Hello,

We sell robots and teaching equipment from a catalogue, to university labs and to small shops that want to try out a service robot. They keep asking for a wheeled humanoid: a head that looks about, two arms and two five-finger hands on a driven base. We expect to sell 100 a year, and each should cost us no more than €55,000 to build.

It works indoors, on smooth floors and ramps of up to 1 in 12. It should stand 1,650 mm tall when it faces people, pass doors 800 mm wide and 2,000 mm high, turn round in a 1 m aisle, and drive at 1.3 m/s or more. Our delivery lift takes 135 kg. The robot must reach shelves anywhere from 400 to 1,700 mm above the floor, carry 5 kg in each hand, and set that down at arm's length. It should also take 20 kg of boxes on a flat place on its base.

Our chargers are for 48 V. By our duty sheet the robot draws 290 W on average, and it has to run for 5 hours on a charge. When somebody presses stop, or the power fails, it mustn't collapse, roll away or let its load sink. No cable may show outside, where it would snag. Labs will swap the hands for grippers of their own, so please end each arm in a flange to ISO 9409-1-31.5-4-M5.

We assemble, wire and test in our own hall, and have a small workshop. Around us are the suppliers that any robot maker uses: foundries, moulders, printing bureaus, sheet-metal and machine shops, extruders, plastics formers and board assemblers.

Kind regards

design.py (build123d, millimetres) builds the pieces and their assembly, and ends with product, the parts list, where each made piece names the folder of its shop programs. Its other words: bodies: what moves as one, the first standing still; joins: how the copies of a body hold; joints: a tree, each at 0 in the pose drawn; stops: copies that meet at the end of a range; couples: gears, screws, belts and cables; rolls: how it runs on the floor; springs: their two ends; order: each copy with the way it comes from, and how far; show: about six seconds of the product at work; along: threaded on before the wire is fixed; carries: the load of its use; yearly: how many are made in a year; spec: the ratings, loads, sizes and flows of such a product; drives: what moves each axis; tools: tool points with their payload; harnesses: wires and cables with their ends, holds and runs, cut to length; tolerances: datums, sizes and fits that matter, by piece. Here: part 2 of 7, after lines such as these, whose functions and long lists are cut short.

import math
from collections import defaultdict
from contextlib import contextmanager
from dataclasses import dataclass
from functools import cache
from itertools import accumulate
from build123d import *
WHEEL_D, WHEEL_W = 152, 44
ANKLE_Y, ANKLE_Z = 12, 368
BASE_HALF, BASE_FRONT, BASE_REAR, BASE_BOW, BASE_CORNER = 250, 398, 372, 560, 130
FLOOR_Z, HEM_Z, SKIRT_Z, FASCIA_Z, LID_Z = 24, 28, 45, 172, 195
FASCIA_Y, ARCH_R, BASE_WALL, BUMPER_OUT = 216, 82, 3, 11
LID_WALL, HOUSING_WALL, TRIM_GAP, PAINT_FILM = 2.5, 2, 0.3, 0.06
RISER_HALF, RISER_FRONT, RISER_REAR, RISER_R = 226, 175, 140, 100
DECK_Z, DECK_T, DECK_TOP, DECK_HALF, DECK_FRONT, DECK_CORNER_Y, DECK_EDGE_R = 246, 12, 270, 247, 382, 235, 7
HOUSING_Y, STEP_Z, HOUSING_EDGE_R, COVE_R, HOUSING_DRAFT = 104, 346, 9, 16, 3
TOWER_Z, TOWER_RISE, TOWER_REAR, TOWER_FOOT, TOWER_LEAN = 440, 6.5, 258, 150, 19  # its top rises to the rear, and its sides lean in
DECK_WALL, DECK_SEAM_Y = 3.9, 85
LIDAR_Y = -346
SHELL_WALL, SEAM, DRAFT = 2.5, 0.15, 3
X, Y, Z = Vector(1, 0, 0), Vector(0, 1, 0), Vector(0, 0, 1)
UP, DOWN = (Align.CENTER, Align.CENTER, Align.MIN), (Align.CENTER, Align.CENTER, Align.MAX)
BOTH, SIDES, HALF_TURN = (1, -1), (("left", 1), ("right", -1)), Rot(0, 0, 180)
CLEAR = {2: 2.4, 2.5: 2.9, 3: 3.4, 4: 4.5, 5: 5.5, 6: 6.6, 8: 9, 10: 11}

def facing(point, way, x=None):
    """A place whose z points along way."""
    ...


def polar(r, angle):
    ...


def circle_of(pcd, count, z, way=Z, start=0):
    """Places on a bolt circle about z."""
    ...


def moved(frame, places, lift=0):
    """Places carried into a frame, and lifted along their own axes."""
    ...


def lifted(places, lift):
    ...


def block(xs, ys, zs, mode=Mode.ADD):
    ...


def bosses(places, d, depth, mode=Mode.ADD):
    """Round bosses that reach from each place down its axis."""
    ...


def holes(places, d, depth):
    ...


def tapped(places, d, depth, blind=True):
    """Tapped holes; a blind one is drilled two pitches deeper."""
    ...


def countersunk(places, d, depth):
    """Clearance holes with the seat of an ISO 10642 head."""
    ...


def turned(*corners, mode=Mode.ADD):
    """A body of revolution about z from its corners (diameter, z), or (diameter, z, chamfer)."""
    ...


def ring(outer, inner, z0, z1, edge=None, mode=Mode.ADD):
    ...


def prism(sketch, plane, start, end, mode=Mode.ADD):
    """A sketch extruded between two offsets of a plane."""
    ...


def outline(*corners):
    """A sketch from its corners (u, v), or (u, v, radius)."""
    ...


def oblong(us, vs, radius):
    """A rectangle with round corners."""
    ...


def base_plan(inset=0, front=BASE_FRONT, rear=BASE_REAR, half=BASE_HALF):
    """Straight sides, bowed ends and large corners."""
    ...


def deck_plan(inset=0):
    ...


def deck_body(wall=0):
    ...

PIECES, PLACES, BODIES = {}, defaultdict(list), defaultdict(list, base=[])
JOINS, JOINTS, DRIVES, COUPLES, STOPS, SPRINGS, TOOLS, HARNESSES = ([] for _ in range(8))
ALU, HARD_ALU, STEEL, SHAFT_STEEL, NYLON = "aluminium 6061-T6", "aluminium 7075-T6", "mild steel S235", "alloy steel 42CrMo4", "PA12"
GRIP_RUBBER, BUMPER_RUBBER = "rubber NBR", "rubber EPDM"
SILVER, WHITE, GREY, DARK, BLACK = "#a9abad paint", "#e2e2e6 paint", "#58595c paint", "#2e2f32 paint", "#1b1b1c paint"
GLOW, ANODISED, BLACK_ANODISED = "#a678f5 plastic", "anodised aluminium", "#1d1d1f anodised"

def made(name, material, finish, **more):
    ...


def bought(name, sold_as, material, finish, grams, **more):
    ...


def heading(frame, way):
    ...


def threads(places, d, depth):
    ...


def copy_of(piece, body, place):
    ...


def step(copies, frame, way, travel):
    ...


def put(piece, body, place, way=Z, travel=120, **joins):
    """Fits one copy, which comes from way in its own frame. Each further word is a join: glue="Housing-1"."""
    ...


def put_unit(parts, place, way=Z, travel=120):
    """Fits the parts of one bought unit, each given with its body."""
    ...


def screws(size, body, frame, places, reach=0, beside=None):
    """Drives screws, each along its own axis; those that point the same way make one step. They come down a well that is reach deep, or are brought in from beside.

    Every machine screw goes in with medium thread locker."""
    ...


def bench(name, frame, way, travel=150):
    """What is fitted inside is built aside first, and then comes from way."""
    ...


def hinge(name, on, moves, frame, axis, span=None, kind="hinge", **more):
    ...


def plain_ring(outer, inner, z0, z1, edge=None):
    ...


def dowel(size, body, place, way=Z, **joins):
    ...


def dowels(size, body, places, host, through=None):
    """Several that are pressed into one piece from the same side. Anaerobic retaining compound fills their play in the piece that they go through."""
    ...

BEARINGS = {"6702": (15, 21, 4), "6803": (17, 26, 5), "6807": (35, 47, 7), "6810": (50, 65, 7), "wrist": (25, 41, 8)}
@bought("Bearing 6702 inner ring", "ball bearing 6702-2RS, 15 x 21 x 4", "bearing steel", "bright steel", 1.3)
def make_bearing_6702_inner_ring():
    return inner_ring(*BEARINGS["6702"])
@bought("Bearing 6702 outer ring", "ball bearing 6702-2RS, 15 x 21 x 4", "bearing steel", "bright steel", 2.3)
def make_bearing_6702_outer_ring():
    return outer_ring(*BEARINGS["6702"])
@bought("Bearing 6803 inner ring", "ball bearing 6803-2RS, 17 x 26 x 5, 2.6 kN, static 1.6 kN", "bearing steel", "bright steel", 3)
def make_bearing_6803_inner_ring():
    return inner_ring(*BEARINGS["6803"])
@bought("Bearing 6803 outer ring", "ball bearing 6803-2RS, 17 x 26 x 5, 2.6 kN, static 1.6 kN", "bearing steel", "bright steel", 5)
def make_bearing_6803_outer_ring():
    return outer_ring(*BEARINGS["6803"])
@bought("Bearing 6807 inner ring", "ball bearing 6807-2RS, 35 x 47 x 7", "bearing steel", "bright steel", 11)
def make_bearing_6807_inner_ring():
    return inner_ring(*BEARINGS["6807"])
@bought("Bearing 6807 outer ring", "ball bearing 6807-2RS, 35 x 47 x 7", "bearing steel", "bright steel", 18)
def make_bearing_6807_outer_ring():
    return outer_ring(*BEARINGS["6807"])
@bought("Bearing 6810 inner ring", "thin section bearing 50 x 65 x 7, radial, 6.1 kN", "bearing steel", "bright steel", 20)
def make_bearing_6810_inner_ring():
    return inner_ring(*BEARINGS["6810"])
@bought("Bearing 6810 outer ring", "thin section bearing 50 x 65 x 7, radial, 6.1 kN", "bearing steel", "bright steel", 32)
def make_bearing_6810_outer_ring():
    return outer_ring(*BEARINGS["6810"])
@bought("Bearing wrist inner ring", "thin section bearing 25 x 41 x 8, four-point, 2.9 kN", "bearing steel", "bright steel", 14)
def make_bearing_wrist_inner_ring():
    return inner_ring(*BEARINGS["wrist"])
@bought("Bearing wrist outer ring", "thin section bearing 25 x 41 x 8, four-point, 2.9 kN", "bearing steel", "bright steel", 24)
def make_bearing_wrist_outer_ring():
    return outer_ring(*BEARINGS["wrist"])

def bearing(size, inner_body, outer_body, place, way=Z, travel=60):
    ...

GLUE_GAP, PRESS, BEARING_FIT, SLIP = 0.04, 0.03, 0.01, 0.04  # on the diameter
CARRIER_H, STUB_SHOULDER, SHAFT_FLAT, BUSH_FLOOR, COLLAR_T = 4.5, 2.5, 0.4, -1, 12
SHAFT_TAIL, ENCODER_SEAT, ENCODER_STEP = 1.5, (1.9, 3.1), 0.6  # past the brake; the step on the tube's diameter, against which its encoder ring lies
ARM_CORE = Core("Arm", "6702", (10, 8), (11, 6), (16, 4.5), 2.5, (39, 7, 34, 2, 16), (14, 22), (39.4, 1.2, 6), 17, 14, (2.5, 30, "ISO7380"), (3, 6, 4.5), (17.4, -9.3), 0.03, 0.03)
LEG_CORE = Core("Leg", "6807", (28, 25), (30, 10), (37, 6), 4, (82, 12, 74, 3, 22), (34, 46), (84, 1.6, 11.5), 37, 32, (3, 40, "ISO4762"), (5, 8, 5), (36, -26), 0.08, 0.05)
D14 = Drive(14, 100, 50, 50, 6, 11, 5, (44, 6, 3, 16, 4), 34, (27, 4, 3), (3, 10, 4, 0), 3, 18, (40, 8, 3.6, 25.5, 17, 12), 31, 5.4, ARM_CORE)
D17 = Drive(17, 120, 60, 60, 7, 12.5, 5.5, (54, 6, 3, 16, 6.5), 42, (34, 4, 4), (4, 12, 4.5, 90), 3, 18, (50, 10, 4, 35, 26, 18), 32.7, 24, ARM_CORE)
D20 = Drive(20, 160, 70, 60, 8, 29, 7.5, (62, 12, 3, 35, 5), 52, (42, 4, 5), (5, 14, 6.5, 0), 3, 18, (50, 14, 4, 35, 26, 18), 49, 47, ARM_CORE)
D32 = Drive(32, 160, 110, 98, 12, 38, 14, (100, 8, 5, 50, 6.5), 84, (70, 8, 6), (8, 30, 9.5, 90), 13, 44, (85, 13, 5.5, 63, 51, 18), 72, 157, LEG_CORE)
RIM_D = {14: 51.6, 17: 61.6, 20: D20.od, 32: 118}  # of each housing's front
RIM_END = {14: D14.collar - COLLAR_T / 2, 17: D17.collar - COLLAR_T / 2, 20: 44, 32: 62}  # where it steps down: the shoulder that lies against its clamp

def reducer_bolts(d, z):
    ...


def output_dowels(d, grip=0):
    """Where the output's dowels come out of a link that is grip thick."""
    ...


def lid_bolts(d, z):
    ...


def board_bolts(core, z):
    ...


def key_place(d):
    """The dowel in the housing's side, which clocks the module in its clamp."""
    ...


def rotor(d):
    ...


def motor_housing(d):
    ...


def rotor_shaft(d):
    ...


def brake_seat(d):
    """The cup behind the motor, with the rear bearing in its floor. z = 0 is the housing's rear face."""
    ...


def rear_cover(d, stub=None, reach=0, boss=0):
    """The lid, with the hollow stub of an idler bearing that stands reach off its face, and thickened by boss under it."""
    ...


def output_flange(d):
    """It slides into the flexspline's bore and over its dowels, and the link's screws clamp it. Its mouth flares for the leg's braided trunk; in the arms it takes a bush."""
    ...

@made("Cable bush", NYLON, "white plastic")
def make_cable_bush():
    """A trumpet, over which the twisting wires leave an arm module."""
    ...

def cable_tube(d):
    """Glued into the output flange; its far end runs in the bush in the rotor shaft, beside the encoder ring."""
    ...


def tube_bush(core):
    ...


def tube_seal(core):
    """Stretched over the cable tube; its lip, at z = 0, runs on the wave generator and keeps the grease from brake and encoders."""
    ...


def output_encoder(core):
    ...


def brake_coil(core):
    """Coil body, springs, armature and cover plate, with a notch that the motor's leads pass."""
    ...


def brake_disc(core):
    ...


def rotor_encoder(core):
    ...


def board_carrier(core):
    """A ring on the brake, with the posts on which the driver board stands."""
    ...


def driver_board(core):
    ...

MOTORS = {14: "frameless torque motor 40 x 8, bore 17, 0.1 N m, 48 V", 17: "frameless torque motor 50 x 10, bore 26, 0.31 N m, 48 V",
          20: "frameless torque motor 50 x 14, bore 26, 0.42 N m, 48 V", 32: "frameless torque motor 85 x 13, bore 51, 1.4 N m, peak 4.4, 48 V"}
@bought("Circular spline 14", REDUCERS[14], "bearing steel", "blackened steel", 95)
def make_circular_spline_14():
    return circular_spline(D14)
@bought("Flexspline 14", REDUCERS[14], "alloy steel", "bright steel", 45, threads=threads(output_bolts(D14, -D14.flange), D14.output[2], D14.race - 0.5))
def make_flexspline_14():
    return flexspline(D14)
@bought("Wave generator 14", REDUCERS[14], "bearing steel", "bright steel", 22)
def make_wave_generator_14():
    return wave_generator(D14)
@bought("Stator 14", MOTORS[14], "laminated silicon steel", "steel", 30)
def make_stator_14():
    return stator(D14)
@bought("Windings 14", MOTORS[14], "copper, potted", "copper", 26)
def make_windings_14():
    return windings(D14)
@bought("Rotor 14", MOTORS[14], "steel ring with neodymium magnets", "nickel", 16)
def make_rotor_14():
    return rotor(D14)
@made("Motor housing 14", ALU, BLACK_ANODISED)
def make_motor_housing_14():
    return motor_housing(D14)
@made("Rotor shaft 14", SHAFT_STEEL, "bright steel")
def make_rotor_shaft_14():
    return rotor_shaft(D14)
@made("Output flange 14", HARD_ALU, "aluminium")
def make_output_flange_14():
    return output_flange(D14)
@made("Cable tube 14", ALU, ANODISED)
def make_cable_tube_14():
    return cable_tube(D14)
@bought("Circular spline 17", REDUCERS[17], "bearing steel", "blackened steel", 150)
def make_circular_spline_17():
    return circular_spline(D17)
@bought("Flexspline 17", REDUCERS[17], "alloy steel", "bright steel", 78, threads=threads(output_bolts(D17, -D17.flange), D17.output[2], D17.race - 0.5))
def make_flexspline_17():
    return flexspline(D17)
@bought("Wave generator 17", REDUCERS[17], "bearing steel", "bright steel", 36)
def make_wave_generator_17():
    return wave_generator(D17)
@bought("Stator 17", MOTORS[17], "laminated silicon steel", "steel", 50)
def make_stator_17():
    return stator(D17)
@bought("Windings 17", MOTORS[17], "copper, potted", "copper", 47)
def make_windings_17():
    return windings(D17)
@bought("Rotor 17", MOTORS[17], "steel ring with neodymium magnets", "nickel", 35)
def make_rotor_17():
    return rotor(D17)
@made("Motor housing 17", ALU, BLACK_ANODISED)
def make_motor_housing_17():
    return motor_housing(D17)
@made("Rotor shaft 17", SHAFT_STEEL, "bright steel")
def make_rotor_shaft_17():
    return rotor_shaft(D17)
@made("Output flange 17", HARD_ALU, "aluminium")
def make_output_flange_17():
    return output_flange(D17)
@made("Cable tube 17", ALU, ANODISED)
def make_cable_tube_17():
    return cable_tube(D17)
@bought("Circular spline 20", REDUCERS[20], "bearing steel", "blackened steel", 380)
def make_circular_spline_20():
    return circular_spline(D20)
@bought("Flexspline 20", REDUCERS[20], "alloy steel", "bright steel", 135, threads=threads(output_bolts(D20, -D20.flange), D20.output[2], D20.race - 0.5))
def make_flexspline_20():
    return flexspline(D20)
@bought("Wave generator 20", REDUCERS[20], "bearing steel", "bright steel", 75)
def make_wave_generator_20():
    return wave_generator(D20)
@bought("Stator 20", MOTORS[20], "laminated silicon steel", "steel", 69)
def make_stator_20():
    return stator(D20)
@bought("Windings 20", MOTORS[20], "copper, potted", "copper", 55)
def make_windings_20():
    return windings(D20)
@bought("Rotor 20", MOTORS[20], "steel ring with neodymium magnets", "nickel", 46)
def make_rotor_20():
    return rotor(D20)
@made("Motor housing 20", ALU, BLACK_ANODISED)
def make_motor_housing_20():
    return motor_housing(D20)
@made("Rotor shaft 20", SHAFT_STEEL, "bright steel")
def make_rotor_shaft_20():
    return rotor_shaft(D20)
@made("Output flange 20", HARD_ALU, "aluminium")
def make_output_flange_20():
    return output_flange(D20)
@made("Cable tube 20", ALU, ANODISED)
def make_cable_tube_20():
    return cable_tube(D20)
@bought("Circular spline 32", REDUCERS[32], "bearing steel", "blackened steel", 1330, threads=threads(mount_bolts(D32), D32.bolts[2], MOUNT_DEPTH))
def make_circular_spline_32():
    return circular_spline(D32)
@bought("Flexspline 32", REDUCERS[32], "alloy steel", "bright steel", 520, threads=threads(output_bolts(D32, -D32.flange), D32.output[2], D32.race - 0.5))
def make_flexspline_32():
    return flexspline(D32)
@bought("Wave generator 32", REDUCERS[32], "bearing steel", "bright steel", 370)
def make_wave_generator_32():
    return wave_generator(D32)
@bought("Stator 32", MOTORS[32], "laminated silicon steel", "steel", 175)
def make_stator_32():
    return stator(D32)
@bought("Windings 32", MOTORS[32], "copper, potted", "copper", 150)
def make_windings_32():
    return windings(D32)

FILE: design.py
@bought("Rotor 32", MOTORS[32], "steel ring with neodymium magnets", "nickel", 120)
def make_rotor_32():
    return rotor(D32)


@made("Motor housing 32", ALU, BLACK_ANODISED)
def make_motor_housing_32():
    return motor_housing(D32)


@made("Rotor shaft 32", SHAFT_STEEL, "bright steel")
def make_rotor_shaft_32():
    return rotor_shaft(D32)


@made("Output flange 32", HARD_ALU, "aluminium")
def make_output_flange_32():
    return output_flange(D32)


@made("Cable tube 32", ALU, ANODISED)
def make_cable_tube_32():
    return cable_tube(D32)


@made("Brake seat 50", ALU, BLACK_ANODISED)
def make_brake_seat_50():
    return brake_seat(D14)


@made("Brake seat 60", ALU, BLACK_ANODISED)
def make_brake_seat_60():
    return brake_seat(D17)


@made("Brake seat 98", ALU, BLACK_ANODISED)
def make_brake_seat_98():
    return brake_seat(D32)


@made("Rear cover 50", ALU, BLACK_ANODISED)
def make_rear_cover_50():
    return rear_cover(D14)


@made("Rear cover 60", ALU, BLACK_ANODISED)
def make_rear_cover_60():
    return rear_cover(D17)


@made("Arm idler cover", HARD_ALU, BLACK_ANODISED)
def make_arm_idler_cover():
    """At the shoulder's roll and the elbow."""
    return rear_cover(D17, "6803", STUB_SHOULDER, 2)


@bought("Arm brake coil", "thin spring-applied brake 0.35 N m, 48 V 3 W, bore 14 with flat, 39 x 7", "steel", "zinc steel", 42)
def make_arm_brake_coil():
    return brake_coil(ARM_CORE)


@bought("Arm brake disc", "thin spring-applied brake 0.35 N m, 48 V 3 W, bore 14 with flat, 39 x 7", "steel with linings", "black", 7)
def make_arm_brake_disc():
    return brake_disc(ARM_CORE)


@bought("Arm rotor encoder ring", "magnetic encoder ring, cupped, arm rotor", "bonded magnet on steel", "dark grey", 4)
def make_arm_rotor_encoder_ring():
    return rotor_encoder(ARM_CORE)


@bought("Arm output encoder ring", "magnetic encoder ring, flat, arm output", "bonded magnet", "dark grey", 1.3)
def make_arm_output_encoder_ring():
    return output_encoder(ARM_CORE)


@bought("Arm tube bush", "plain bush 10 x 11 x 6, filled PEEK, dry running to 4 m/s", "PEEK", "black plastic", 0.15)
def make_arm_tube_bush():
    return tube_bush(ARM_CORE)


@bought("Arm tube seal", "V-ring seal VA-10, free height 5.5, fitted 4.5", "NBR rubber", "black rubber", 0.45)
def make_arm_tube_seal():
    return tube_seal(ARM_CORE)


@made("Arm board carrier", NYLON, "black plastic")
def make_arm_board_carrier():
    return board_carrier(ARM_CORE)


@made("Arm driver board", "FR4", "green")
def make_arm_driver_board():
    return driver_board(ARM_CORE)


@bought("Leg brake coil", "thin spring-applied brake 2.5 N m, 48 V 9 W, bore 34 with flat, 82 x 12", "steel", "zinc steel", 360)
def make_leg_brake_coil():
    return brake_coil(LEG_CORE)


@bought("Leg brake disc", "thin spring-applied brake 2.5 N m, 48 V 9 W, bore 34 with flat, 82 x 12", "steel with linings", "black", 48)
def make_leg_brake_disc():
    return brake_disc(LEG_CORE)


@bought("Leg rotor encoder ring", "magnetic encoder ring, cupped, leg rotor", "bonded magnet on steel", "dark grey", 14)
def make_leg_rotor_encoder_ring():
    return rotor_encoder(LEG_CORE)


@bought("Leg output encoder ring", "magnetic encoder ring, flat, leg output", "bonded magnet", "dark grey", 3.5)
def make_leg_output_encoder_ring():
    return output_encoder(LEG_CORE)


@bought("Leg tube bush", "plain bush 28 x 30 x 10, filled PEEK, dry running to 4 m/s", "PEEK", "black plastic", 1.3)
def make_leg_tube_bush():
    return tube_bush(LEG_CORE)


@bought("Leg tube seal", "V-ring seal VA-28, free height 7.5, fitted 6", "NBR rubber", "black rubber", 2.2)
def make_leg_tube_seal():
    return tube_seal(LEG_CORE)


@made("Leg board carrier", NYLON, "black plastic")
def make_leg_board_carrier():
    return board_carrier(LEG_CORE)


@made("Leg driver board", "FR4", "green")
def make_leg_driver_board():
    return driver_board(LEG_CORE)


MODULES = {}


def module(joint, d, place, case, output, peak, speed, turn=0, cover=None, keyed=True, stub=None):
    """Builds one joint module at place. Its housing belongs to the body case, and its flange, which stands turned by turn, to the body output.

    stub names a flange that ends in a shaft, in place of the one that a link is screwed to."""
    core, n, spin, far = d.core, d.size, f"{joint} rotor", round(d.length) + 20
    at = lambda z: place * Pos(0, 0, z)
    width = BEARINGS[core.bearing][2]
    housing = put(f"Motor housing {n}", case, place)
    if keyed:
        dowel("{}x{}".format(*core.key), case, place * key_place(d) * Pos(0, 0, -core.key[2]), press=housing)
    stack, coils = put_unit([(f"Stator {n}", case), (f"Windings {n}", case)], at(d.stack), Z, far)
    front = bearing(core.bearing, spin, case, at(d.front_bearing), Z, far)
    shaft = put(f"Rotor shaft {n}", spin, place, Z, far, press=front[0])
    put(f"{core.name} tube bush", spin, at(d.brake_end + SHAFT_TAIL), Z, far, press=shaft)
    magnets = put(f"Rotor {n}", spin, at(d.stack), Z, far, glue=shaft)
    rear = bearing(core.bearing, spin, case, at(d.rear_bearing), Z, far)
    put(f"Wave washer {core.bearing}", case, at(d.rear_bearing + width), Z, far)
    put(f"Brake seat {d.body}", case, at(d.parting), Z, far)
    coil, disc = put_unit([(f"{core.name} brake coil", case), (f"{core.name} brake disc", spin)], at(d.brake_z), Z, far)
    posed = place * Rot(0, 0, turn)
    cam = put(f"Wave generator {n}", spin, place, -Z, far)
    with bench(f"{joint} reducer", place, -Z, far):  # the dowels are pressed in while the cup is empty, with an anvil under its boss
        _, cup = step([copy_of(f"Circular spline {n}", case, place), copy_of(f"Flexspline {n}", output, posed)], place, -Z, far)
        dowels(f"{d.dowels[0]}x{d.dowels[2] + 2 if stub else d.dowels[1]}", output, moved(posed, output_dowels(d, -d.flange - d.dowels[2])), cup)
    screws(f"ISO4762 M{d.bolts[2]}x{d.bolts[3]}", case, place, reducer_bolts(d, d.bolts[4]))
    with bench(f"{joint} output", place, -Z, far):
        flange = put(stub or f"Output flange {n}", output, posed, glue=cup)  # anaerobic retaining compound on spigot and dowels: it fills their play and keeps the grease in
        tube = put(f"Cable tube {n}", output, place, Z, 20, glue=flange)
        put(f"{core.name} tube seal", output, at(d.gear_end - d.spline), Z, far, press=tube)
        if core is ARM_CORE and not stub:
            put("Cable bush", output, place, -Z, 20, glue=flange)
    put(f"{core.name} rotor encoder ring", spin, at(d.brake_end), Z, far, glue=shaft)
    put(f"{core.name} output encoder ring", output, at(d.brake_end), Z, far, glue=tube)
    put(f"{core.name} board carrier", case, at(d.brake_end), Z, far)
    board = put(f"{core.name} driver board", case, at(d.board_z), Z, far)
    screws(f"ISO4762 M{core.brake[3]}x{core.brake[4]}", case, place, board_bolts(core, d.board_top))
    NAMES[f"{joint} lid"] = put(cover or f"Rear cover {d.body}", case, at(d.lid_z), Z, far)
    screws("{2} M{0}x{1}".format(*core.lid_screw), case, place, lid_bolts(d, d.lid_seat))
    JOINS.extend([[stack, housing, "glue"], [front[1], housing, "glue"], [rear[0], shaft, "press"], [disc, shaft, "glue"], [cam, shaft, "glue"]])
    hinge(spin, case, spin, place, Z)
    COUPLES.append({"follows": spin, "drive": joint, "ratio": -d.ratio, "between": [cam, cup], "unit": True})
    DRIVES.append({"joint": joint, "by": [stack, magnets], "rated": d.rated, "peak": peak, "speed": speed, "brake": True})
    MODULES[joint] = {"drive": d, "place": place, "board": board, "coils": coils, "brake": coil}


@bought("Wave washer 6702", "wave spring washer 17.6 x 20.8, free height 1.5, fitted 0.5", "spring steel", "blackened steel", 0.5, flexible=True)
def make_wave_washer_6702():
    return plain_ring(20.8, 17.6, 0, 0.5)


@bought("Wave washer 6807", "wave spring washer 41.5 x 46.6, free height 1.5, fitted 0.5", "spring steel", "blackened steel", 0.5, flexible=True)
def make_wave_washer_6807():
    return plain_ring(46.6, 41.5, 0, 0.5)


# ---- Base
SHEET_T, WALL_X, WALL_HALF, WALL_TOP, CROSS_Y = 6, 185, 200, 165, 48
CROSS_SLOPE, PILLAR_CHAMFER, ROCKER_BUSH_D = ((130, 100), (165, WALL_TOP)), 0.5, 18
FLOOR_TOP, DECK_FACE, AXLE_Z = FLOOR_Z + SHEET_T, DECK_Z + DECK_T, WHEEL_D / 2
ROCKER_X, ROCKER_T, ROCKER_PLAY, PIVOT_Y, GUIDE_Y, PIN_D = 194, 7.4, 0.3, -150, 60, 16
ROCKER_SWING = (-5, 2)  # a wheel drops 13 mm, as the foot of a 5 degree ramp asks, and rises 5
SPRING_Y, SPRING_X, SPRING_Z, SPRING_L, SPRING_D, SPRING_WIRE, SPRING_FREE = 104, 206, 83, 60, 24, 2.5, 102
CASTOR_H, CASTOR_D, CASTOR_TRAIL = 76, 50, 18
FRONT_CASTOR, REAR_CASTOR = (81, -312), (155, 270)
BATTERY_SIZE, BATTERY_Y, LIDAR_Z = (250, 165, 125), -160, 160
BATTERY_AT, LIDAR_AT = Pos(0, BATTERY_Y, FLOOR_TOP), Pos(0, LIDAR_Y, LIDAR_Z)
POWER_BOARD_AT, POWER_BOARD_SIZE, SPACER_H = Pos(0, 135, FLOOR_TOP + 8), (150, 100), 8
CONTACTORS_AT = [Pos(-128, y, FLOOR_TOP) for y in (125, 175)]
CONVERTER_AT, PLATFORM_COMPUTER_AT = Pos(128, 152, FLOOR_TOP), Pos(0, 215, DECK_FACE)
COMPUTER_SIZE = (110, 110, 52)


def pairs(x, y, z=0, way=Z):
    """Four places at the corners of a rectangle; two if x or y is nought."""
    return [facing((u, v, z), way) for u in sorted({x, -x}) for v in sorted({y, -y})]


DECK_POSTS = [Pos(s * 162, y) for s in BOTH for y in (-100, 76)]
CASTOR_BOLTS, BATTERY_BOLTS, LIDAR_BOLTS, CONTACTOR_BOLTS, CONVERTER_BOLTS = pairs(22, 22), pairs(134, 30), pairs(33, 0), pairs(27, 0), pairs(0, 46)
POWER_BOARD_BOLTS, COMPUTER_BOLTS = pairs(70, 45), pairs(61, 40)
RESISTOR_AT, RESISTOR_SIZE, RESISTOR_BOLTS = Pos(40, 207, FLOOR_TOP), (66, 28, 26), pairs(39, 0)
FLOOR_UNITS = [("Converter", CONVERTER_AT, CONVERTER_BOLTS), *(("Contactor", at, CONTACTOR_BOLTS) for at in CONTACTORS_AT), ("Braking resistor", RESISTOR_AT, RESISTOR_BOLTS)]
LID_TAB_Y, FOOT_INSET = 188, 12
PANEL_FEET = [facing((BASE_HALF - FOOT_INSET, y, FLOOR_TOP), -Z) for y in (-198, -135)]
SKIRT_BOLTS = [facing((BASE_HALF - 4, y, FLOOR_TOP + 5), X) for y in (105, 150)]
WHEEL_BOLTS, CAP_BOLTS = circle_of(90, 6, WHEEL_W - 2), circle_of(40, 2, WHEEL_W - 2)


def across_x(places):
    """The same places on the robot's other side."""
    return [facing((-p.position.X, p.position.Y, p.position.Z), (-heading(p, Z)[0], *heading(p, Z)[1:])) for p in places]


def fascia_feet(end):
    """Under the feet of the front (end -1) or rear (1) fascia; x points at its wall."""
    bow = Pos(0, end * ((BASE_FRONT if end < 0 else BASE_REAR) - BASE_BOW))
    return [place for s in BOTH for place in (facing((s * (BASE_HALF - FOOT_INSET), end * (FASCIA_Y + 9), FLOOR_TOP), -Z, s * X),
                                              bow * Rot(0, 0, 90 * end + 12 * s) * facing((BASE_BOW - FOOT_INSET, 0, FLOOR_TOP), -Z, X))]


@made("Chassis floor", STEEL, "black powder paint")
def make_chassis_floor():
    feet = PANEL_FEET + across_x(PANEL_FEET)
    with BuildPart() as part:
        with BuildSketch():
            add(base_plan(4))
            for s in BOTH:
                add(oblong((s * (ROCKER_X - 2), s * 300), (-72, 72), 8), mode=Mode.SUBTRACT)
                with Locations(*[(s * x, y) for x, y in (FRONT_CASTOR, REAR_CASTOR)]):
                    Circle(54, mode=Mode.SUBTRACT)
            with Locations(*moved(Pos(0, LIDAR_Y), LIDAR_BOLTS)):  # for the driver, to the screws of the lidar's posts
                Circle(9, mode=Mode.SUBTRACT)
        extrude(amount=SHEET_T)
        countersunk([place * Rot(180, 0, 0) for place in DECK_POSTS], 8, SHEET_T)
        holes(moved(Pos(0, 0, -FLOOR_TOP), feet + moved(HALF_TURN, feet) + fascia_feet(-1) + fascia_feet(1)), 4.6, SHEET_T)
        for at, places, screw in ((BATTERY_AT, BATTERY_BOLTS, 5), (POWER_BOARD_AT * Pos(0, 0, -SPACER_H), POWER_BOARD_BOLTS, 3), *((at, bolts, 4) for _, at, bolts in FLOOR_UNITS)):
            tapped(moved(Pos(0, 0, -FLOOR_Z) * at, places), screw, SHEET_T, blind=False)
    return part.part


@made("Chassis side wall", STEEL, "black powder paint")
def make_chassis_side_wall():
    with BuildPart() as part:
        with BuildSketch(Plane.YZ):
            add(outline((-WALL_HALF, FLOOR_TOP), (WALL_HALF, FLOOR_TOP), (WALL_HALF, WALL_TOP), (-WALL_HALF, WALL_TOP)))
            add(oblong((-36, 36), (FLOOR_TOP - 10, AXLE_Z + 39), 5), mode=Mode.SUBTRACT)
        extrude(amount=SHEET_T)
        tapped([facing((SHEET_T, y, AXLE_Z), X) for y in (PIVOT_Y, GUIDE_Y)], 6, SHEET_T, blind=False)
        tapped(moved(Pos(SHEET_T - BRACKET_HALF, SPRING_Y, SPRING_Z + SPRING_L), BRACKET_BOLTS), 5, SHEET_T, blind=False)
    return part.part


@made("Chassis cross wall", STEEL, "black powder paint")
def make_chassis_cross_wall():
    (foot, low), (top, _) = CROSS_SLOPE
    with BuildPart() as part:
        with BuildSketch(Plane.XZ):
            add(outline((-WALL_X, FLOOR_TOP), (WALL_X, FLOOR_TOP), (WALL_X, WALL_TOP), (top, WALL_TOP, 5), (foot, low, 10), (-foot, low, 10), (-top, WALL_TOP, 5), (-WALL_X, WALL_TOP)))
        extrude(amount=SHEET_T / 2, both=True)
    return part.part


def castor_bridge(x, lidar):
    with BuildPart() as part:
        prism(oblong((-x - 64, x + 64), (-46, 46), 22), Plane.XY, 0, SHEET_T)
        for s in BOTH:
            holes(moved(Pos(s * x, 0, SHEET_T), CASTOR_BOLTS), CLEAR[6], SHEET_T)
        if lidar:
            holes(moved(Pos(0, LIDAR_Y - FRONT_CASTOR[1], SHEET_T), LIDAR_BOLTS), CLEAR[5], SHEET_T)
    return part.part


@made("Front castor bridge", STEEL, "black powder paint")
def make_front_castor_bridge():
    return castor_bridge(FRONT_CASTOR[0], True)


@made("Rear castor bridge", STEEL, "black powder paint")
def make_rear_castor_bridge():
    return castor_bridge(REAR_CASTOR[0], False)


@made("Castor rib", STEEL, "black powder paint")
def make_castor_rib():
    with BuildPart() as part:
        Box(SHEET_T, 60, CASTOR_H - FLOOR_TOP, align=UP)
    return part.part


def tab(hole):
    with BuildPart() as part:
        Box(2 * (SPRING_X - WALL_X - SHEET_T) - 4, 24, SHEET_T, align=UP)
        holes([Pos(0, 0, SHEET_T)], hole, SHEET_T)
    return part.part


@made("Weld tab", STEEL, "zinc steel")
def make_weld_tab():
    """Seats a wheel spring on its rocker; tapped M6 for the spigot that centres the spring."""
    return tab(6)


@made("Lid tab", STEEL, "black powder paint")
def make_lid_tab():
    return tab(CLEAR[4])


@made("Skirt tab", STEEL, "black powder paint")
def make_skirt_tab():
    with BuildPart() as part:
        block((-SHEET_T / 2, SHEET_T / 2), (-8, 8), (-5, 7))
        tapped([facing((SHEET_T / 2, 0, 0), X)], 3, SHEET_T, blind=False)
    return part.part


@made("Rocker", STEEL, "zinc steel")
def make_rocker():
    """About the wheel's axle."""
    with BuildPart() as part:
        with BuildSketch(Plane.YZ):
            top = SPRING_Z - SHEET_T - AXLE_Z
            add(outline((PIVOT_Y - 18, -18, 12), (-35, -33, 10), (35, -33, 10), (SPRING_Y + 12, -14, 5), (SPRING_Y + 12, top), (SPRING_Y - 16, top), (76, 35, 10), (-35, 35, 10), (PIVOT_Y - 18, 18, 12)))
            with BuildLine(mode=Mode.PRIVATE):
                way = CenterArc((PIVOT_Y, 0), GUIDE_Y - PIVOT_Y, -ROCKER_SWING[1], ROCKER_SWING[1] - ROCKER_SWING[0])
            SlotArc(way, PIN_D + 0.3, mode=Mode.SUBTRACT)
        extrude(amount=ROCKER_T / 2, both=True)
        face = facing((ROCKER_T / 2, 0, 0), X)
        holes([face], 50.3, ROCKER_T)
        holes(moved(face, circle_of(70, 4, 0, Z, 45)), CLEAR[5], ROCKER_T)
        holes([facing((ROCKER_T / 2, PIVOT_Y, 0), X)], ROCKER_BUSH_D, ROCKER_T)
    return part.part


@bought("Rocker bush", "wrapped plain bush 16 x 18 x 7, PTFE lined", "steel and PTFE", "bronze", 3)
def make_rocker_bush():
    return plain_ring(ROCKER_BUSH_D + PRESS, PIN_D, 0.2, 7.2, 0.3)


PIN_L = ROCKER_X + ROCKER_T + ROCKER_PLAY - WALL_X - SHEET_T


@made("Rocker pin", "steel C45", "blackened steel")
def make_rocker_pin():
    with BuildPart() as part:
        turned((7.5, 0), (PIN_D - SLIP, 0, 0.4), (PIN_D - SLIP, PIN_L), (24, PIN_L), (24, PIN_L + 2.8, 0.4), (13.6, PIN_L + 2.8), (7.5, PIN_L - 0.25))
    return part.part


@made("Rocker washer", "acetal (POM)", "white plastic")
def make_rocker_washer():
    return plain_ring(28, PIN_D + 0.3, 0, ROCKER_X - WALL_X - SHEET_T)


@made("Wheel spring", "spring steel", "blackened steel")
def make_wheel_spring():
    return plain_ring(SPRING_D, SPRING_D - 2 * SPRING_WIRE, 0, SPRING_L)  # the room that its coils take


@made("Spring spigot", "acetal (POM)", "white plastic")
def make_spring_spigot():
    return plain_ring(SPRING_D - 2 * SPRING_WIRE - 0.6, CLEAR[6], 0, SHEET_T)


WHEEL_DRIVE = "servo gear motor 48 V 400 W, 60 mm frame, planetary 15 to 1, with brake, encoder and CAN driver"


@bought("Wheel drive case", WHEEL_DRIVE, "aluminium and steel", BLACK, 2900, threads=threads(circle_of(70, 4, 0, Z, 45), 5, 12))
def make_wheel_drive_case():
    with BuildPart() as part:
        for low, high in ((-16, 0), (-186, -68)):
            prism(oblong((-30, 30), (-30, 30), 5), Plane.XY, low, high)
        ring(58, 0, -68, -16)
        ring(50, 0, 0, 3, 0.5)
        holes([Pos(0, 0, 3)], 17.1, 20)
        holes(circle_of(70, 4, 0, Z, 45), 5, 12)
    return part.part


WHEEL_SEAT = BASE_HALF - WHEEL_W - ROCKER_X


@bought("Wheel drive shaft", WHEEL_DRIVE, "steel", "bright steel", 85, threads=threads([Pos(0, 0, WHEEL_SEAT + 27)], 5, 14))
def make_wheel_drive_shaft():
    with BuildPart() as part:
        turned((0, -16.9), (17, -16.9), (17, WHEEL_SEAT), (14 - 0.02, WHEEL_SEAT), (14 - 0.02, WHEEL_SEAT + 27, 0.5), (0, WHEEL_SEAT + 27))
        block((5, 9), (-2.49, 2.49), (WHEEL_SEAT + 2, WHEEL_SEAT + 24))  # parallel key 5 x 5, DIN 6885
        holes([Pos(0, 0, WHEEL_SEAT + 27)], 5, 14)
    return part.part


@bought("Drive wheel", "drive wheel 152 x 44, treaded polyurethane on aluminium, bore 14 with keyway", "aluminium and polyurethane", "#38383a plastic", 1250, threads=threads(WHEEL_BOLTS + CAP_BOLTS, 3, 8))
def make_drive_wheel():
    with BuildPart() as part:
        turned((14, 0), (36, 0), (36, 14), (124, 14), (124, 0), (WHEEL_D, 0), (WHEEL_D, WHEEL_W), (139, WHEEL_W), (139, WHEEL_W - 2), (24, WHEEL_W - 2), (24, 28), (14, 28))
        fillet([e for e in part.edges().filter_by(GeomType.CIRCLE) if e.radius > WHEEL_D / 2 - 0.1], 5)
        block((5, 9.3), (-2.5, 2.5), (0, 28), Mode.SUBTRACT)
        with Locations((0, 0, 0), (0, 0, WHEEL_W)), PolarLocations(WHEEL_D / 2, 40, 4.5):
            Box(5, 3, 28, mode=Mode.SUBTRACT)
        holes(WHEEL_BOLTS + CAP_BOLTS, 3, 8)
    return part.part


@bought("Wheel washer", "large washer 5.3 x 20 x 2", "steel", "zinc steel", 4.5)
def make_wheel_washer():
    return plain_ring(20, 5.3, 0, 2)


def wheel_cover(outer, inner, bolts):
    with BuildPart() as part:
        ring(outer, inner, 0, 2)
        holes(lifted(bolts, 4 - WHEEL_W), CLEAR[3], 2)
    return part.part


@made("Wheel disc", "aluminium 5052-H32", "#454648 paint")
def make_wheel_disc():
    return wheel_cover(138, 68, WHEEL_BOLTS)


@made("Wheel cap", "aluminium 5052-H32", "#454648 paint")
def make_wheel_cap():
    with BuildPart() as part:
        add(wheel_cover(65, 0, CAP_BOLTS))
        prism(oblong((-8, 8), (20, 22.5), 1.2), Plane.XY, 0, 2, Mode.SUBTRACT)  # for a blade, to lift it out
    return part.part


CASTOR = "low twin-wheel swivel castor 50, plate 60 x 60, height 76, steel fork, 120 kg"


@bought("Castor plate", CASTOR, "steel", "zinc steel", 190, threads=threads(lifted(CASTOR_BOLTS, CASTOR_H), 6, 6))
def make_castor_plate():
    with BuildPart() as part:
        prism(oblong((-30, 30), (-30, 30), 6), Plane.XY, CASTOR_H - 6, CASTOR_H)
        turned((0, CASTOR_H - 14), (36, CASTOR_H - 14), (36, CASTOR_H - 11), (28, CASTOR_H - 11), (28, CASTOR_H - 6), (0, CASTOR_H - 6))
        holes(lifted(CASTOR_BOLTS, CASTOR_H), 6, 6)
    return part.part

@bought("Castor fork", CASTOR, "steel", BLACK, 210)
def make_castor_fork():
    with BuildPart() as part:
        turned((0, CASTOR_H - 20), (48, CASTOR_H - 20, 1), (48, CASTOR_H - 7, 1), (28.1, CASTOR_H - 7), (28.1, CASTOR_H - 10.95), (36.1, CASTOR_H - 10.95), (36.1, CASTOR_H - 14.05), (0, CASTOR_H - 14.05))
        prism(outline((-20, CASTOR_H - 20), (CASTOR_TRAIL - 10, 13, 6), (CASTOR_TRAIL + 12, 13, 6), (22, CASTOR_H - 20)), Plane.YZ, -5, 5)
        bosses([facing((26, CASTOR_TRAIL, CASTOR_D / 2), X)], 10, 52)
        bosses([facing((s * 27, CASTOR_TRAIL, CASTOR_D / 2), s * X) for s in BOTH], 16, 2)
    return part.part


@bought("Castor wheel", CASTOR, "polyurethane on nylon", "#38383a plastic", 45)
def make_castor_wheel():
    with BuildPart() as part:
        ring(CASTOR_D, 10.1, -9.9, 9.9)
        fillet(part.edges().filter_by(GeomType.CIRCLE).sort_by(SortBy.RADIUS)[-2:], 4)
    return part.part


def pillar(d, length, screw, depth):
    with BuildPart() as part:
        ring(d, 0, 0, length, PILLAR_CHAMFER)
        tapped([Pos(0, 0, length), facing((0, 0, 0), -Z)], screw, depth)
    return part.part


@made("Deck post", "free-cutting steel 11SMnPb30", "zinc steel")
def make_deck_post():
    return pillar(30, DECK_Z - FLOOR_TOP, 8, 18)


@made("Lidar post", ALU, "aluminium")
def make_lidar_post():
    return pillar(14, LIDAR_Z - CASTOR_H - SHEET_T, 5, 10)


LID_POST_H = LID_Z - LID_WALL - WALL_TOP - SHEET_T


@made("Lid post", ALU, "aluminium")
def make_lid_post():
    return pillar(12, LID_POST_H, 4, 7.5)


@bought("Board spacer", "spacer sleeve 3.2 x 6 x 8", "PA6", "white plastic", 0.2)
def make_board_spacer():
    return plain_ring(6, 3.2, 0, SPACER_H)


def footed_box(size, foot, bolts, screw, radius=4):
    """A bought unit's case on a mounting plate 3 thick."""
    prism(oblong((-size[0] / 2, size[0] / 2), (-size[1] / 2, size[1] / 2), radius), Plane.XY, 0, size[2])
    prism(oblong((-foot[0], foot[0]), (-foot[1], foot[1]), 3), Plane.XY, 0, 3)
    holes(lifted(bolts, 3), CLEAR[screw], 3)


def fins(size, count, depth):
    with Locations((0, 0, size[2])), GridLocations(size[0] / (count + 1), 0, count, 1):
        Box(size[0] / (count + 1) - 3, size[1], depth, align=DOWN, mode=Mode.SUBTRACT)


@bought("Battery", "lithium battery 48 V 30 Ah, 40 A, with protection, thermistor and remote switch input", "steel case and cells", "#2a4f8f paint", 11500)
def make_battery():
    with BuildPart() as part:
        footed_box(BATTERY_SIZE, (142, 40), BATTERY_BOLTS, 5, 6)
    return part.part


@bought("Contactor", "DC contactor 60 V 50 A, coil 24 V 3 W, with leads", "plastic and copper", "black plastic", 130)
def make_contactor():
    with BuildPart() as part:
        footed_box((40, 40, 48), (33, 8), CONTACTOR_BOLTS, 4, 19)
    return part.part


@bought("Converter", "DC-DC converter 48 V to 24 V, 150 W, current limited, with leads", "aluminium", "aluminium", 480)
def make_converter():
    with BuildPart() as part:
        footed_box((74, 78, 34), (12, 52), CONVERTER_BOLTS, 4)
        fins((74, 78, 34), 8, 8)
    return part.part


@bought("Braking resistor", "wirewound resistor in an aluminium case, 4.7 ohm 100 W, 1 kW for 5 s, with leads", "aluminium", "aluminium", 115)
def make_braking_resistor():
    with BuildPart() as part:
        footed_box(RESISTOR_SIZE, (44, 12), RESISTOR_BOLTS, 4, 2)
        fins(RESISTOR_SIZE, 8, 4)
    return part.part


@bought("Computer", "embedded computer 24 V 40 W with fan, CAN, single-pair Ethernet, GMSL2, Wi-Fi, USB and audio amplifier", "aluminium", "dark grey paint", 850)
def make_computer():
    with BuildPart() as part:
        footed_box(COMPUTER_SIZE, (67, 47), COMPUTER_BOLTS, 4)
        fins(COMPUTER_SIZE, 12, 12)
        ring(60, 24, COMPUTER_SIZE[2] - 12, COMPUTER_SIZE[2], mode=Mode.SUBTRACT)
    return part.part


@bought("Lidar", "scanning lidar 24 V 3 W, 270 degrees, 25 m", "plastic", "black plastic", 170)
def make_lidar():
    with BuildPart() as part:
        footed_box((50, 50, 32), (40, 8), LIDAR_BOLTS, 5)
        turned((0, 32), (44, 32), (34, 75, 1.5), (0, 75))
    return part.part


def bare_board(size, bolts, screw=3, thickness=1.6):
    with BuildPart() as board:
        prism(oblong((-size[0] / 2, size[0] / 2), (-size[1] / 2, size[1] / 2), 2), Plane.XY, 0, thickness)
        holes(lifted(bolts, thickness), screw + 0.2, thickness)
    return board.part


BUS = ["+48V", "GND", "CANH", "CANL"]
TRUNK = [*["+48V"] * 4, "+24V", "CANH", "ETH_P", *["GND"] * 5, "CANL", "ETH_N"]
POWER_SOCKETS = {"J1": ("XT60", (-56, 3), ["GND", "BATTERY"]), "J2": ("XT60", (-30, 5.6), ["BETWEEN", "BATTERY"]), "J3": ("XT60", (-8, 5.6), ["BETWEEN", "DRIVES"]),
                 "J4": ("XT30", (-54, -37), ["GND", "CHARGE"]), "J5": ("Micro-Fit", (-32, -37), ["LOGIC_48V", "+24V", "GND", "GND"]),
                 **{ref: ("Micro-Fit", (x, -37), [rail, rail, "BASE_CANH", "GND", "GND", "BASE_CANL"]) for ref, x, rail in (("J6", 50, "LEFT_WHEEL"), ("J7", -4, "RIGHT_WHEEL"))},
                 "J8": ("Micro-Fit", (23, -37), TRUNK), "J9": ("JST PH", (-58, 39), ["COIL_1", "COIL_RETURN"]), "J10": ("JST PH", (-46, 39), ["COIL_2", "COIL_2_RETURN"]),
                 "J11": ("JST PH", (-32, 39), ["AUX_24V", "COIL_1", "AUX_24V", "COIL_2"]), "J12": ("JST PH", (-6, 39), ["AUX_24V", "GND"]), "J13": ("JST PH", (-18, 39), ["AUX_24V", "GND"]),
                 "J14": ("JST PH", (8, 39), ["AUX_24V", "GND", "LIDAR_P", "LIDAR_N"]), "J15": ("JST PH", (24, 39), ["AUX_24V", "GND", "CAMERA_P", "CAMERA_N"]),
                 "J16": ("Micro-Fit", (50, 30), ["+24V", "BASE_CANH", "ETH_P", "LIDAR_P", "CAMERA_P", "ENABLE", "GND", "BASE_CANL", "ETH_N", "LIDAR_N", "CAMERA_N", "COIL_1"]),
                 "J17": ("Mini-Fit", (67, -1), ["DRIVES", "BRAKING_RETURN"])}


@made("Power board", "FR4", "green")
def make_power_board():
    return bare_board(POWER_BOARD_SIZE, POWER_BOARD_BOLTS)


# ---- Base: covers
CORNER_X = BASE_HALF - BASE_CORNER
CORNER_Y = BASE_BOW - BASE_FRONT - math.sqrt((BASE_BOW - BASE_CORNER) ** 2 - CORNER_X ** 2)
STOP_AT = Pos(-CORNER_X, CORNER_Y) * Rot(0, 0, -17) * facing((0, 9 - BASE_CORNER, 102), -Y, X)
CHARGE_AT = Pos(CORNER_X, CORNER_Y) * Rot(0, 0, 30) * facing((0, 10 - BASE_CORNER, 96), -Y, X)
WINDOW_AT, WINDOW_SIZE = facing((0, 12 - BASE_FRONT, 108), -Y, X), (120, 82)
BAR_Z, BAR_X, LID_GAP, PANEL_HOLE = 153, 130, 3, 22.5
STRIP_T, BAR_LAMP_Z = 1.6, (BAR_Z + FASCIA_Z) / 2  # every light is a translucent diffuser with an LED strip all along its back
BAR_LAMP_AT, RIGHT_BAR_LAMP_AT = (Pos(0, 0, BAR_LAMP_Z) * Rot(0, turn, 0) for turn in (0, 180))
BAR_LAMP_LEAD = Pos(CORNER_X, CORNER_Y) * Rot(0, 0, 45) * facing((0, BASE_WALL + STRIP_T - BASE_CORNER, 0), Y, X)
LID_BOLTS = pairs(WALL_X - 7, LID_TAB_Y, LID_Z)


def base_band(outer, inner, z0, z1, y0, y1):
    """A stretch of the base's wall between two insets."""
    with BuildPart() as band:
        with BuildSketch(Plane.XY.offset(z0)):
            add(base_plan(outer))
            add(base_plan(inner), mode=Mode.SUBTRACT)
            add(outline((-300, y0), (300, y0), (300, y1), (-300, y1)), mode=Mode.INTERSECT)
        extrude(amount=z1 - z0)
    return band.part


def cover_feet(places):
    """Lugs that stand on the chassis floor and take a screw from below."""
    for place in places:
        x, y, _ = place.position
        out = (math.copysign(10.5, x), 0) if abs(x) > 200 else (0, math.copysign(10.5, y))
        bosses([place], 10, 26)
        block((x - 3 * (not out[0]), x + (out[0] or 3)), (y - 3 * (not out[1]), y + (out[1] or 3)), (SKIRT_Z, FLOOR_TOP + 26))
    holes(places, 3.3, 14)


def sunk(place, floor, mouth, depth, mode):
    """A recess with sloping sides, from its floor at place out to its mouth."""
    loft([place * floor, place * Pos(0, 0, depth) * mouth], mode=mode)


def light_bar_zone():
    return extrude(Plane.XZ.offset(FASCIA_Y) * outline((BAR_X + 12, BAR_Z), (300, BAR_Z), (300, FASCIA_Z), (BAR_X, FASCIA_Z)), 250, dir=-Y, mode=Mode.PRIVATE)


def base_room(inset):
    return extrude(base_plan(inset), LID_Z, dir=Z, mode=Mode.PRIVATE)


def square_cut(zone):
    """What the laser takes out of the flat fascia, to leave an opening where zone meets it once it is bent."""
    patches = [patch for face in base_room(-1).faces() if (common := face & zone) for patch in common.faces()]
    return [Solid.thicken(patch, -BASE_WALL - 2) for patch in patches]


def outward(place, sketch):
    return extrude(place * Pos(0, 0, -30) * sketch, 60, mode=Mode.PRIVATE)


def window(side, below, above, radius=3):
    """The obstacle camera's outline, with a margin."""
    w, h = (v / 2 for v in WINDOW_SIZE)
    return oblong((-w - side, w + side), (-h - below, h + above), radius)


@made("Front fascia", "ABS", DARK)
def make_front_fascia():
    zones = [outward(WINDOW_AT, window(9, 6, 9, 4)), outward(STOP_AT, oblong((-24, 24), (-24, 24), 4)), outward(CHARGE_AT, outline((-66, -38, 6), (46, -38, 6), (46, 36, 6), (-40, 36, 10))),
             light_bar_zone(), light_bar_zone().mirror(Plane.YZ)]
    with BuildPart() as part:
        add(base_band(0, BASE_WALL, HEM_Z, FASCIA_Z, -500, -FASCIA_Y))
        add([cut for zone in zones for cut in square_cut(zone)], mode=Mode.SUBTRACT)
    return part.part


@made("Camera bezel", NYLON, DARK)
def make_camera_bezel():
    with BuildPart() as part:
        prism(window(14, 10, 13), Plane(WINDOW_AT), -6, 20)
        add(base_room(BASE_WALL), mode=Mode.INTERSECT)
        sunk(WINDOW_AT, window(0.3, 0.3, 0.3), window(18, 7, 10, 4), 10, Mode.SUBTRACT)
        prism(window(0.3, 0.3, 0.3), Plane(WINDOW_AT), -3, 0, Mode.SUBTRACT)
        prism(window(-5, -5, -5), Plane(WINDOW_AT), -10, 0, Mode.SUBTRACT)
    return part.part


@made("Stop bezel", NYLON, DARK)
def make_stop_bezel():
    with BuildPart() as part:
        prism(oblong((-29, 29), (-29, 29), 5), Plane(STOP_AT), -3, 20)
        add(base_room(BASE_WALL), mode=Mode.INTERSECT)
        sunk(STOP_AT, oblong((-20, 20), (-20, 20), 3), oblong((-26, 26), (-26, 26), 4), 10, Mode.SUBTRACT)
        holes([STOP_AT], PANEL_HOLE, 10)
    return part.part


@made("Charge bezel", NYLON, DARK)
def make_charge_bezel():
    with BuildPart() as part:
        add(base_band(BASE_WALL, 13, SKIRT_Z, FASCIA_Z, -500, -FASCIA_Y) & outward(CHARGE_AT, oblong((-70, 50), (-41, 39), 6)))
        prism(outline((-39, -23, 5), (31, -23, 5), (31, 23, 5), (-25, 23, 7)), Plane(CHARGE_AT), 0, 20, Mode.SUBTRACT)
        prism(oblong((-42, 34), (-26, 26), 5), Plane(CHARGE_AT), -6, 0)
        holes([CHARGE_AT], PANEL_HOLE, 10)
    return part.part


@made("Fascia foot", NYLON, "black plastic")
def make_fascia_foot():
    wall = FOOT_INSET - BASE_WALL - 3 * GLUE_GAP
    with BuildPart() as part:
        bosses([Pos()], 10, 24)
        prism(outline((0, -4), (wall, -7), (wall, 7), (0, 4)), Plane.XY, -24, 0)
        holes([Pos()], 5, 10)
    return part.part


@made("Rear fascia", "ABS", GREY)
def make_rear_fascia():
    with BuildPart() as part:
        add(base_band(0, BASE_WALL, HEM_Z, FASCIA_Z, FASCIA_Y, 500))
        with BuildSketch(Plane.XZ.offset(-BASE_REAR - 1)):  # air inlet
            with Locations((0, 120)), GridLocations(9, 0, 11, 1):
                SlotOverall(56, 4, rotation=90)
        extrude(amount=15, mode=Mode.SUBTRACT)
    return part.part


@made("Left light bar", NYLON, GLOW)
def make_left_light_bar():
    with BuildPart() as part:
        add(square_cut(light_bar_zone()))
        add(base_band(0, BASE_WALL, BAR_Z, FASCIA_Z, -500, -FASCIA_Y), mode=Mode.INTERSECT)
    return part.part


def mirrored(piece, plane=Plane.YZ):
    with BuildPart() as part:
        add(piece)
        mirror(about=plane, mode=Mode.REPLACE)
    return part.part


@made("Right light bar", NYLON, GLOW)
def make_right_light_bar():
    return mirrored(make_left_light_bar())


@bought("Lamp strip", "dotless COB LED strip 24 V 1.5 W, violet, 10 x 180, with leads", "polyimide and silicone", "white plastic", 4)
def make_lamp_strip():
    with BuildPart() as part:
        add(base_band(BASE_WALL, BASE_WALL + STRIP_T, -5, 5, -500, -FASCIA_Y - 3))
        block((BAR_X + 12, 300), (-500, 0), (-5, 5), Mode.INTERSECT)
    return part.part


BUMPER_R, BUMPER_WALL = 4, 3  # it is hollow from below, so that its face gives


def bumper(y0, y1):
    """A soft rail, bonded with its whole back to the fascia."""
    with BuildPart() as part:
        prism(base_plan(-BUMPER_OUT), Plane.XY, HEM_Z, SKIRT_Z)
        fillet(part.edges().filter_by(Axis.Z, reverse=True), BUMPER_R)
        prism(base_plan(-2 * GLUE_GAP), Plane.XY, 0, SKIRT_Z, Mode.SUBTRACT)
        block((-300, 300), (y0, y1), (0, 100), Mode.INTERSECT)
        add(base_band(BUMPER_R + 0.5 - BUMPER_OUT, -BUMPER_WALL, HEM_Z, SKIRT_Z - BUMPER_WALL, y0 + BUMPER_WALL, y1 - BUMPER_WALL), mode=Mode.SUBTRACT)
    return part.part


@made("Front bumper", BUMPER_RUBBER, "#b4b4b4 rubber")
def make_front_bumper():
    return bumper(-500, -FASCIA_Y - 14)


@made("Rear bumper", BUMPER_RUBBER, "#b4b4b4 rubber")
def make_rear_bumper():
    return bumper(FASCIA_Y, 500)


@made("Side panel A", NYLON, WHITE)
def make_side_panel_a():
    """Front left and rear right, with a shallow field round the wheel arch."""
    axle = [facing((BASE_HALF, 0, AXLE_Z), X)]
    with BuildPart() as part:
        block((BASE_HALF - 4.5, BASE_HALF), (-FASCIA_Y + 2 * SEAM, -LID_GAP), (SKIRT_Z, FASCIA_Z))
        with BuildSketch(Plane.YZ.offset(BASE_HALF)):
            add(outline((-194, FASCIA_Z - 4, 5), (-156, SKIRT_Z), (0, SKIRT_Z), (0, FASCIA_Z - 4)))
            with Locations((0, AXLE_Z)):
                Circle(ARCH_R + 24, mode=Mode.SUBTRACT)
        extrude(amount=-1.5, mode=Mode.SUBTRACT)
        holes(axle, 2 * ARCH_R, 10)
        cover_feet(PANEL_FEET)
    return part.part


@made("Side panel B", NYLON, WHITE)
def make_side_panel_b():
    return mirrored(make_side_panel_a())


@made("Front skirt", NYLON, GREY)
def make_front_skirt():
    with BuildPart() as part:
        block((-1.9, 1.9), (-FASCIA_Y + 2 * SEAM, -AXLE_Z), (HEM_Z, SKIRT_Z))
    return part.part


@made("Left rear skirt", NYLON, GREY)
def make_left_rear_skirt():
    with BuildPart() as part:
        block((BASE_HALF - 4, BASE_HALF), (AXLE_Z, FASCIA_Y - 2 * SEAM), (HEM_Z - 1, SKIRT_Z - SEAM))
        holes(lifted(SKIRT_BOLTS, 4), CLEAR[3], 4)
        for place in SKIRT_BOLTS:
            prism(Pos(place.position.Y, place.position.Z) * oblong((-5, 5), (-6, 6), 4.5), Plane.YZ, BASE_HALF - 2, BASE_HALF, Mode.SUBTRACT)
    return part.part


@made("Right rear skirt", NYLON, GREY)
def make_right_rear_skirt():
    return mirrored(make_left_rear_skirt())


@cache
def lid_body(wall=0):
    with BuildPart() as body:
        prism(base_plan(wall), Plane.XY, FASCIA_Z - 4, LID_Z - wall)
        fillet(body.edges().group_by(Axis.Z)[-1], LID_Z - FASCIA_Z + 2 - wall)
        block((-300, 300), (-500, 500), (0, FASCIA_Z + TRIM_GAP), Mode.SUBTRACT)
    return body.part


def riser_plan(inset=0):
    return oblong((inset - RISER_HALF, RISER_HALF - inset), (inset - RISER_FRONT, RISER_REAR - inset), RISER_R - inset)


def base_lid(end):
    with BuildPart() as part:
        add(lid_body())
        add(lid_body(LID_WALL), mode=Mode.SUBTRACT)
        block((-300, 300), (end * LID_GAP, -end * 500), (0, 300), Mode.SUBTRACT)
        prism(riser_plan(10), Plane.XY, FASCIA_Z, LID_Z, Mode.SUBTRACT)
        holes([p for p in LID_BOLTS if end * p.position.Y > 0], 5.2, LID_WALL)
        if end < 0:
            prism(oblong((-29, 29), (LIDAR_Y - 26.5, LIDAR_Y + 29), 5), Plane.XY, FASCIA_Z, LID_Z, Mode.SUBTRACT)
    return part.part


@made("Front lid", "ABS", WHITE)
def make_front_lid():
    return base_lid(-1)


@made("Rear lid", "ABS", WHITE)
def make_rear_lid():
    return base_lid(1)


def riser(end):
    with BuildPart() as part:
        prism(riser_plan(), Plane.XY, LID_Z, DECK_Z - 5)
        prism(riser_plan(BASE_WALL), Plane.XY, LID_Z + 2, DECK_Z, Mode.SUBTRACT)
        prism(riser_plan(10), Plane.XY, LID_Z, DECK_Z, Mode.SUBTRACT)
        block((-300, 300), (end * LID_GAP, -end * 500), (0, 300), Mode.SUBTRACT)
    return part.part


@made("Front riser", NYLON, WHITE)
def make_front_riser():
    return riser(-1)


@made("Rear riser", NYLON, WHITE)
def make_rear_riser():
    return riser(1)


def glazed_unit(size, radius, depth):
    with BuildPart() as part:
        prism(oblong((-size[0] / 2, size[0] / 2), (-size[1] / 2, size[1] / 2), radius), Plane.XY, -3, 0)
        Box(size[0] - 14, size[1] - 14, depth, align=DOWN)
    return part.part


@bought("Obstacle camera", "depth camera 24 V 4 W behind a dark window 120 x 82", "glass and plastic", "#4a4c4b plastic", 190)
def make_obstacle_camera():
    return glazed_unit(WINDOW_SIZE, 3, 14)


STOP_BUTTON = "emergency stop button 22 mm, mushroom 30, two break contacts 24 V 3 A, twist to release"


@bought("Stop switch", STOP_BUTTON, "plastic", "black plastic", 35)
def make_stop_switch():
    with BuildPart() as part:
        turned((0, -26), (22, -26, 0.5), (22, 0), (28, 0), (28, 3), (12.1, 3), (12.1, -12), (0, -12))
    return part.part


@bought("Stop mushroom", STOP_BUTTON, "plastic", "#e0485a plastic", 9)
def make_stop_mushroom():
    with BuildPart() as part:
        turned((0, -8), (12, -8), (12, 7), (30, 7, 1), (30, 24, 2), (0, 24))
    return part.part


@bought("Panel nut", "panel nut M22 x 1", "plastic", "black plastic", 2, threads=[{"male": False, "d": 22, "pitch": 1, "from": [0, 0, 0], "to": [0, 0, -5]}])
def make_panel_nut():
    return plain_ring(28, 22, -5, 0, 0.5)


PANEL_THREAD = [{"male": True, "d": 22, "pitch": 1, "from": [0, 0, 0], "to": [0, 0, -26]}]
PIECES["Stop switch"]["threads"] = PANEL_THREAD


@bought("Charge socket", "charging socket 22 mm, 2 poles, 60 V 15 A, with a groove for the plug's catch", "plastic and brass", "black plastic", 25, threads=PANEL_THREAD)
def make_charge_socket():
    with BuildPart() as part:
        turned((0, -26), (22, -26, 0.5), (22, 0), (26, 0), (26, 1.5), (16, 1.5), (16, -5.4), (17.2, -6.4), (17.2, -8.6), (16, -8.6), (16, -12), (0, -12))
    return part.part


@bought("Main switch", "latching push switch 22 mm, 48 V 2 A", "stainless steel", "bright steel", 30, threads=PANEL_THREAD)
def make_main_switch():
    with BuildPart() as part:
        turned((0, -26), (22, -26, 0.5), (22, 0), (25, 0), (25, 2, 0.8), (17, 2), (17, 1.2), (0, 1.2))
    return part.part

@made("Charge flap", NYLON, "#3c3d42 paint")
def make_charge_flap():
    with BuildPart() as part:
        prism(outline((-21, -20, 6), (29, -20, 6), (29, 20, 6), (-21, 20, 6)), Plane.XY, 0, 6)
        fillet(part.edges().group_by(Axis.Z)[-1], 1.5)
        prism(oblong((-30, 8), (-26, -2), 6), Plane.XY, 3.5, 7, Mode.SUBTRACT)  # finger grips
        prism(oblong((10, 40), (2, 26), 5), Plane.XY, 3.5, 7, Mode.SUBTRACT)
        ring(26.6, 0, 0, 1.6, mode=Mode.SUBTRACT)
        turned((13.6, 1.6), (15.7, 1.6), (15.7, -5.3), (16.9, -6.3), (16.9, -6.9), (15.4, -8.3), (13.6, -8.3))  # a bead with ramps of 30 degrees, on six fingers
        with Locations((0, 0, 1.6)), PolarLocations(0, 3, angular_range=180):
            Box(18, 1.5, 12, align=DOWN, mode=Mode.SUBTRACT)
    return part.part


# ---- Deck, rear housing and ankle pedestal
ANKLE = Pos(0, ANKLE_Y, ANKLE_Z)
SHANK_PLATE, THIGH_PLATE_T = (66, 74), 10
ANKLE_MODULE = facing((SHANK_PLATE[0] - D32.flange, 0, 0), -X, -Z)
ANKLE_CLOCK = 22.5  # turns the socket of the ankle's drive toward the pedestal's foot
ANKLE_CASE = Rot(ANKLE_CLOCK, 0, 0) * ANKLE_MODULE
UPRIGHT_T, PEDESTAL_R, PEDESTAL_HALF, PEDESTAL_FOOT = 10, 67, 63, (10, 72, -72)
UPRIGHTS_X = (ANKLE_MODULE.position.X - 0.5, -28)
PEDESTAL_FLOOR, PEDESTAL_PAINT = DECK_FACE - ANKLE_Z, "#3c3d3f paint"
UPRIGHT_BOLTS = [facing((UPRIGHT_T / 2, y, PEDESTAL_FLOOR), -Z) for y in (20, 32, 50, 62)]
PEDESTAL_BOLTS = [facing((0, *spot), -X) for spot in ((58, -85), polar(56, 120))]
HOUSING_FEET = [facing((s * (DECK_HALF - FOOT_INSET), y, DECK_FACE), -Z, s * X) for s in BOTH for y in (130, 215)]
DECK_COVER_BOLTS = [facing((s * x, y, 0), -Z) for s in BOTH for x, y in ((100, -358), (DECK_HALF - 15, 66))]
DECK_FRAME_T, DECK_RIB, DECK_CELL = 8, 10, (92, 88)
TRUNK_HOLE, COMPUTER_HOLE = (-46, ANKLE_Y + 35), (0, 120)
MAIN_SWITCH_AT = Pos(0, TOWER_REAR, DECK_FACE) * Rot(HOUSING_DRAFT, 0, 0) * facing((0, 0, 142), Y, X)


@made("Deck plate", ALU, "#4c4d4f paint")
def make_deck_plate():
    under = Pos(0, 0, -DECK_FACE)
    with BuildPart() as part:
        with BuildSketch():
            add(deck_plan())
            with Locations(TRUNK_HOLE):
                SlotOverall(44, 26, rotation=90, mode=Mode.SUBTRACT)
            with Locations(COMPUTER_HOLE):
                SlotOverall(90, 20, mode=Mode.SUBTRACT)
        extrude(amount=DECK_T)
        countersunk(lifted(DECK_POSTS, DECK_T), 8, DECK_T)
        holes([p for x in UPRIGHTS_X for p in moved(under * ANKLE * Pos(x, 0, 0), UPRIGHT_BOLTS)], CLEAR[6], DECK_T)
        holes(moved(under, HOUSING_FEET) + DECK_COVER_BOLTS, CLEAR[4], DECK_T)
        tapped(moved(Pos(0, 0, -DECK_Z) * PLATFORM_COMPUTER_AT, COMPUTER_BOLTS), 4, DECK_T, blind=False)
    return part.part


def pedestal_notch(gap):
    return oblong((-PEDESTAL_HALF - gap, PEDESTAL_HALF + gap), (ANKLE_Y + PEDESTAL_FOOT[0] - gap - 1, 200), 3.5 + gap)


@made("Deck cover", "ABS", "#c4c6c8 paint")
def make_deck_cover():
    with BuildPart() as part:
        add(deck_body())
        add(deck_body(DECK_WALL), mode=Mode.SUBTRACT)
        block((-300, 300), (DECK_SEAM_Y - SEAM, 500), (0, DECK_TOP), Mode.SUBTRACT)
        prism(pedestal_notch(1), Plane.XY, 0, DECK_TOP, Mode.SUBTRACT)
    return part.part
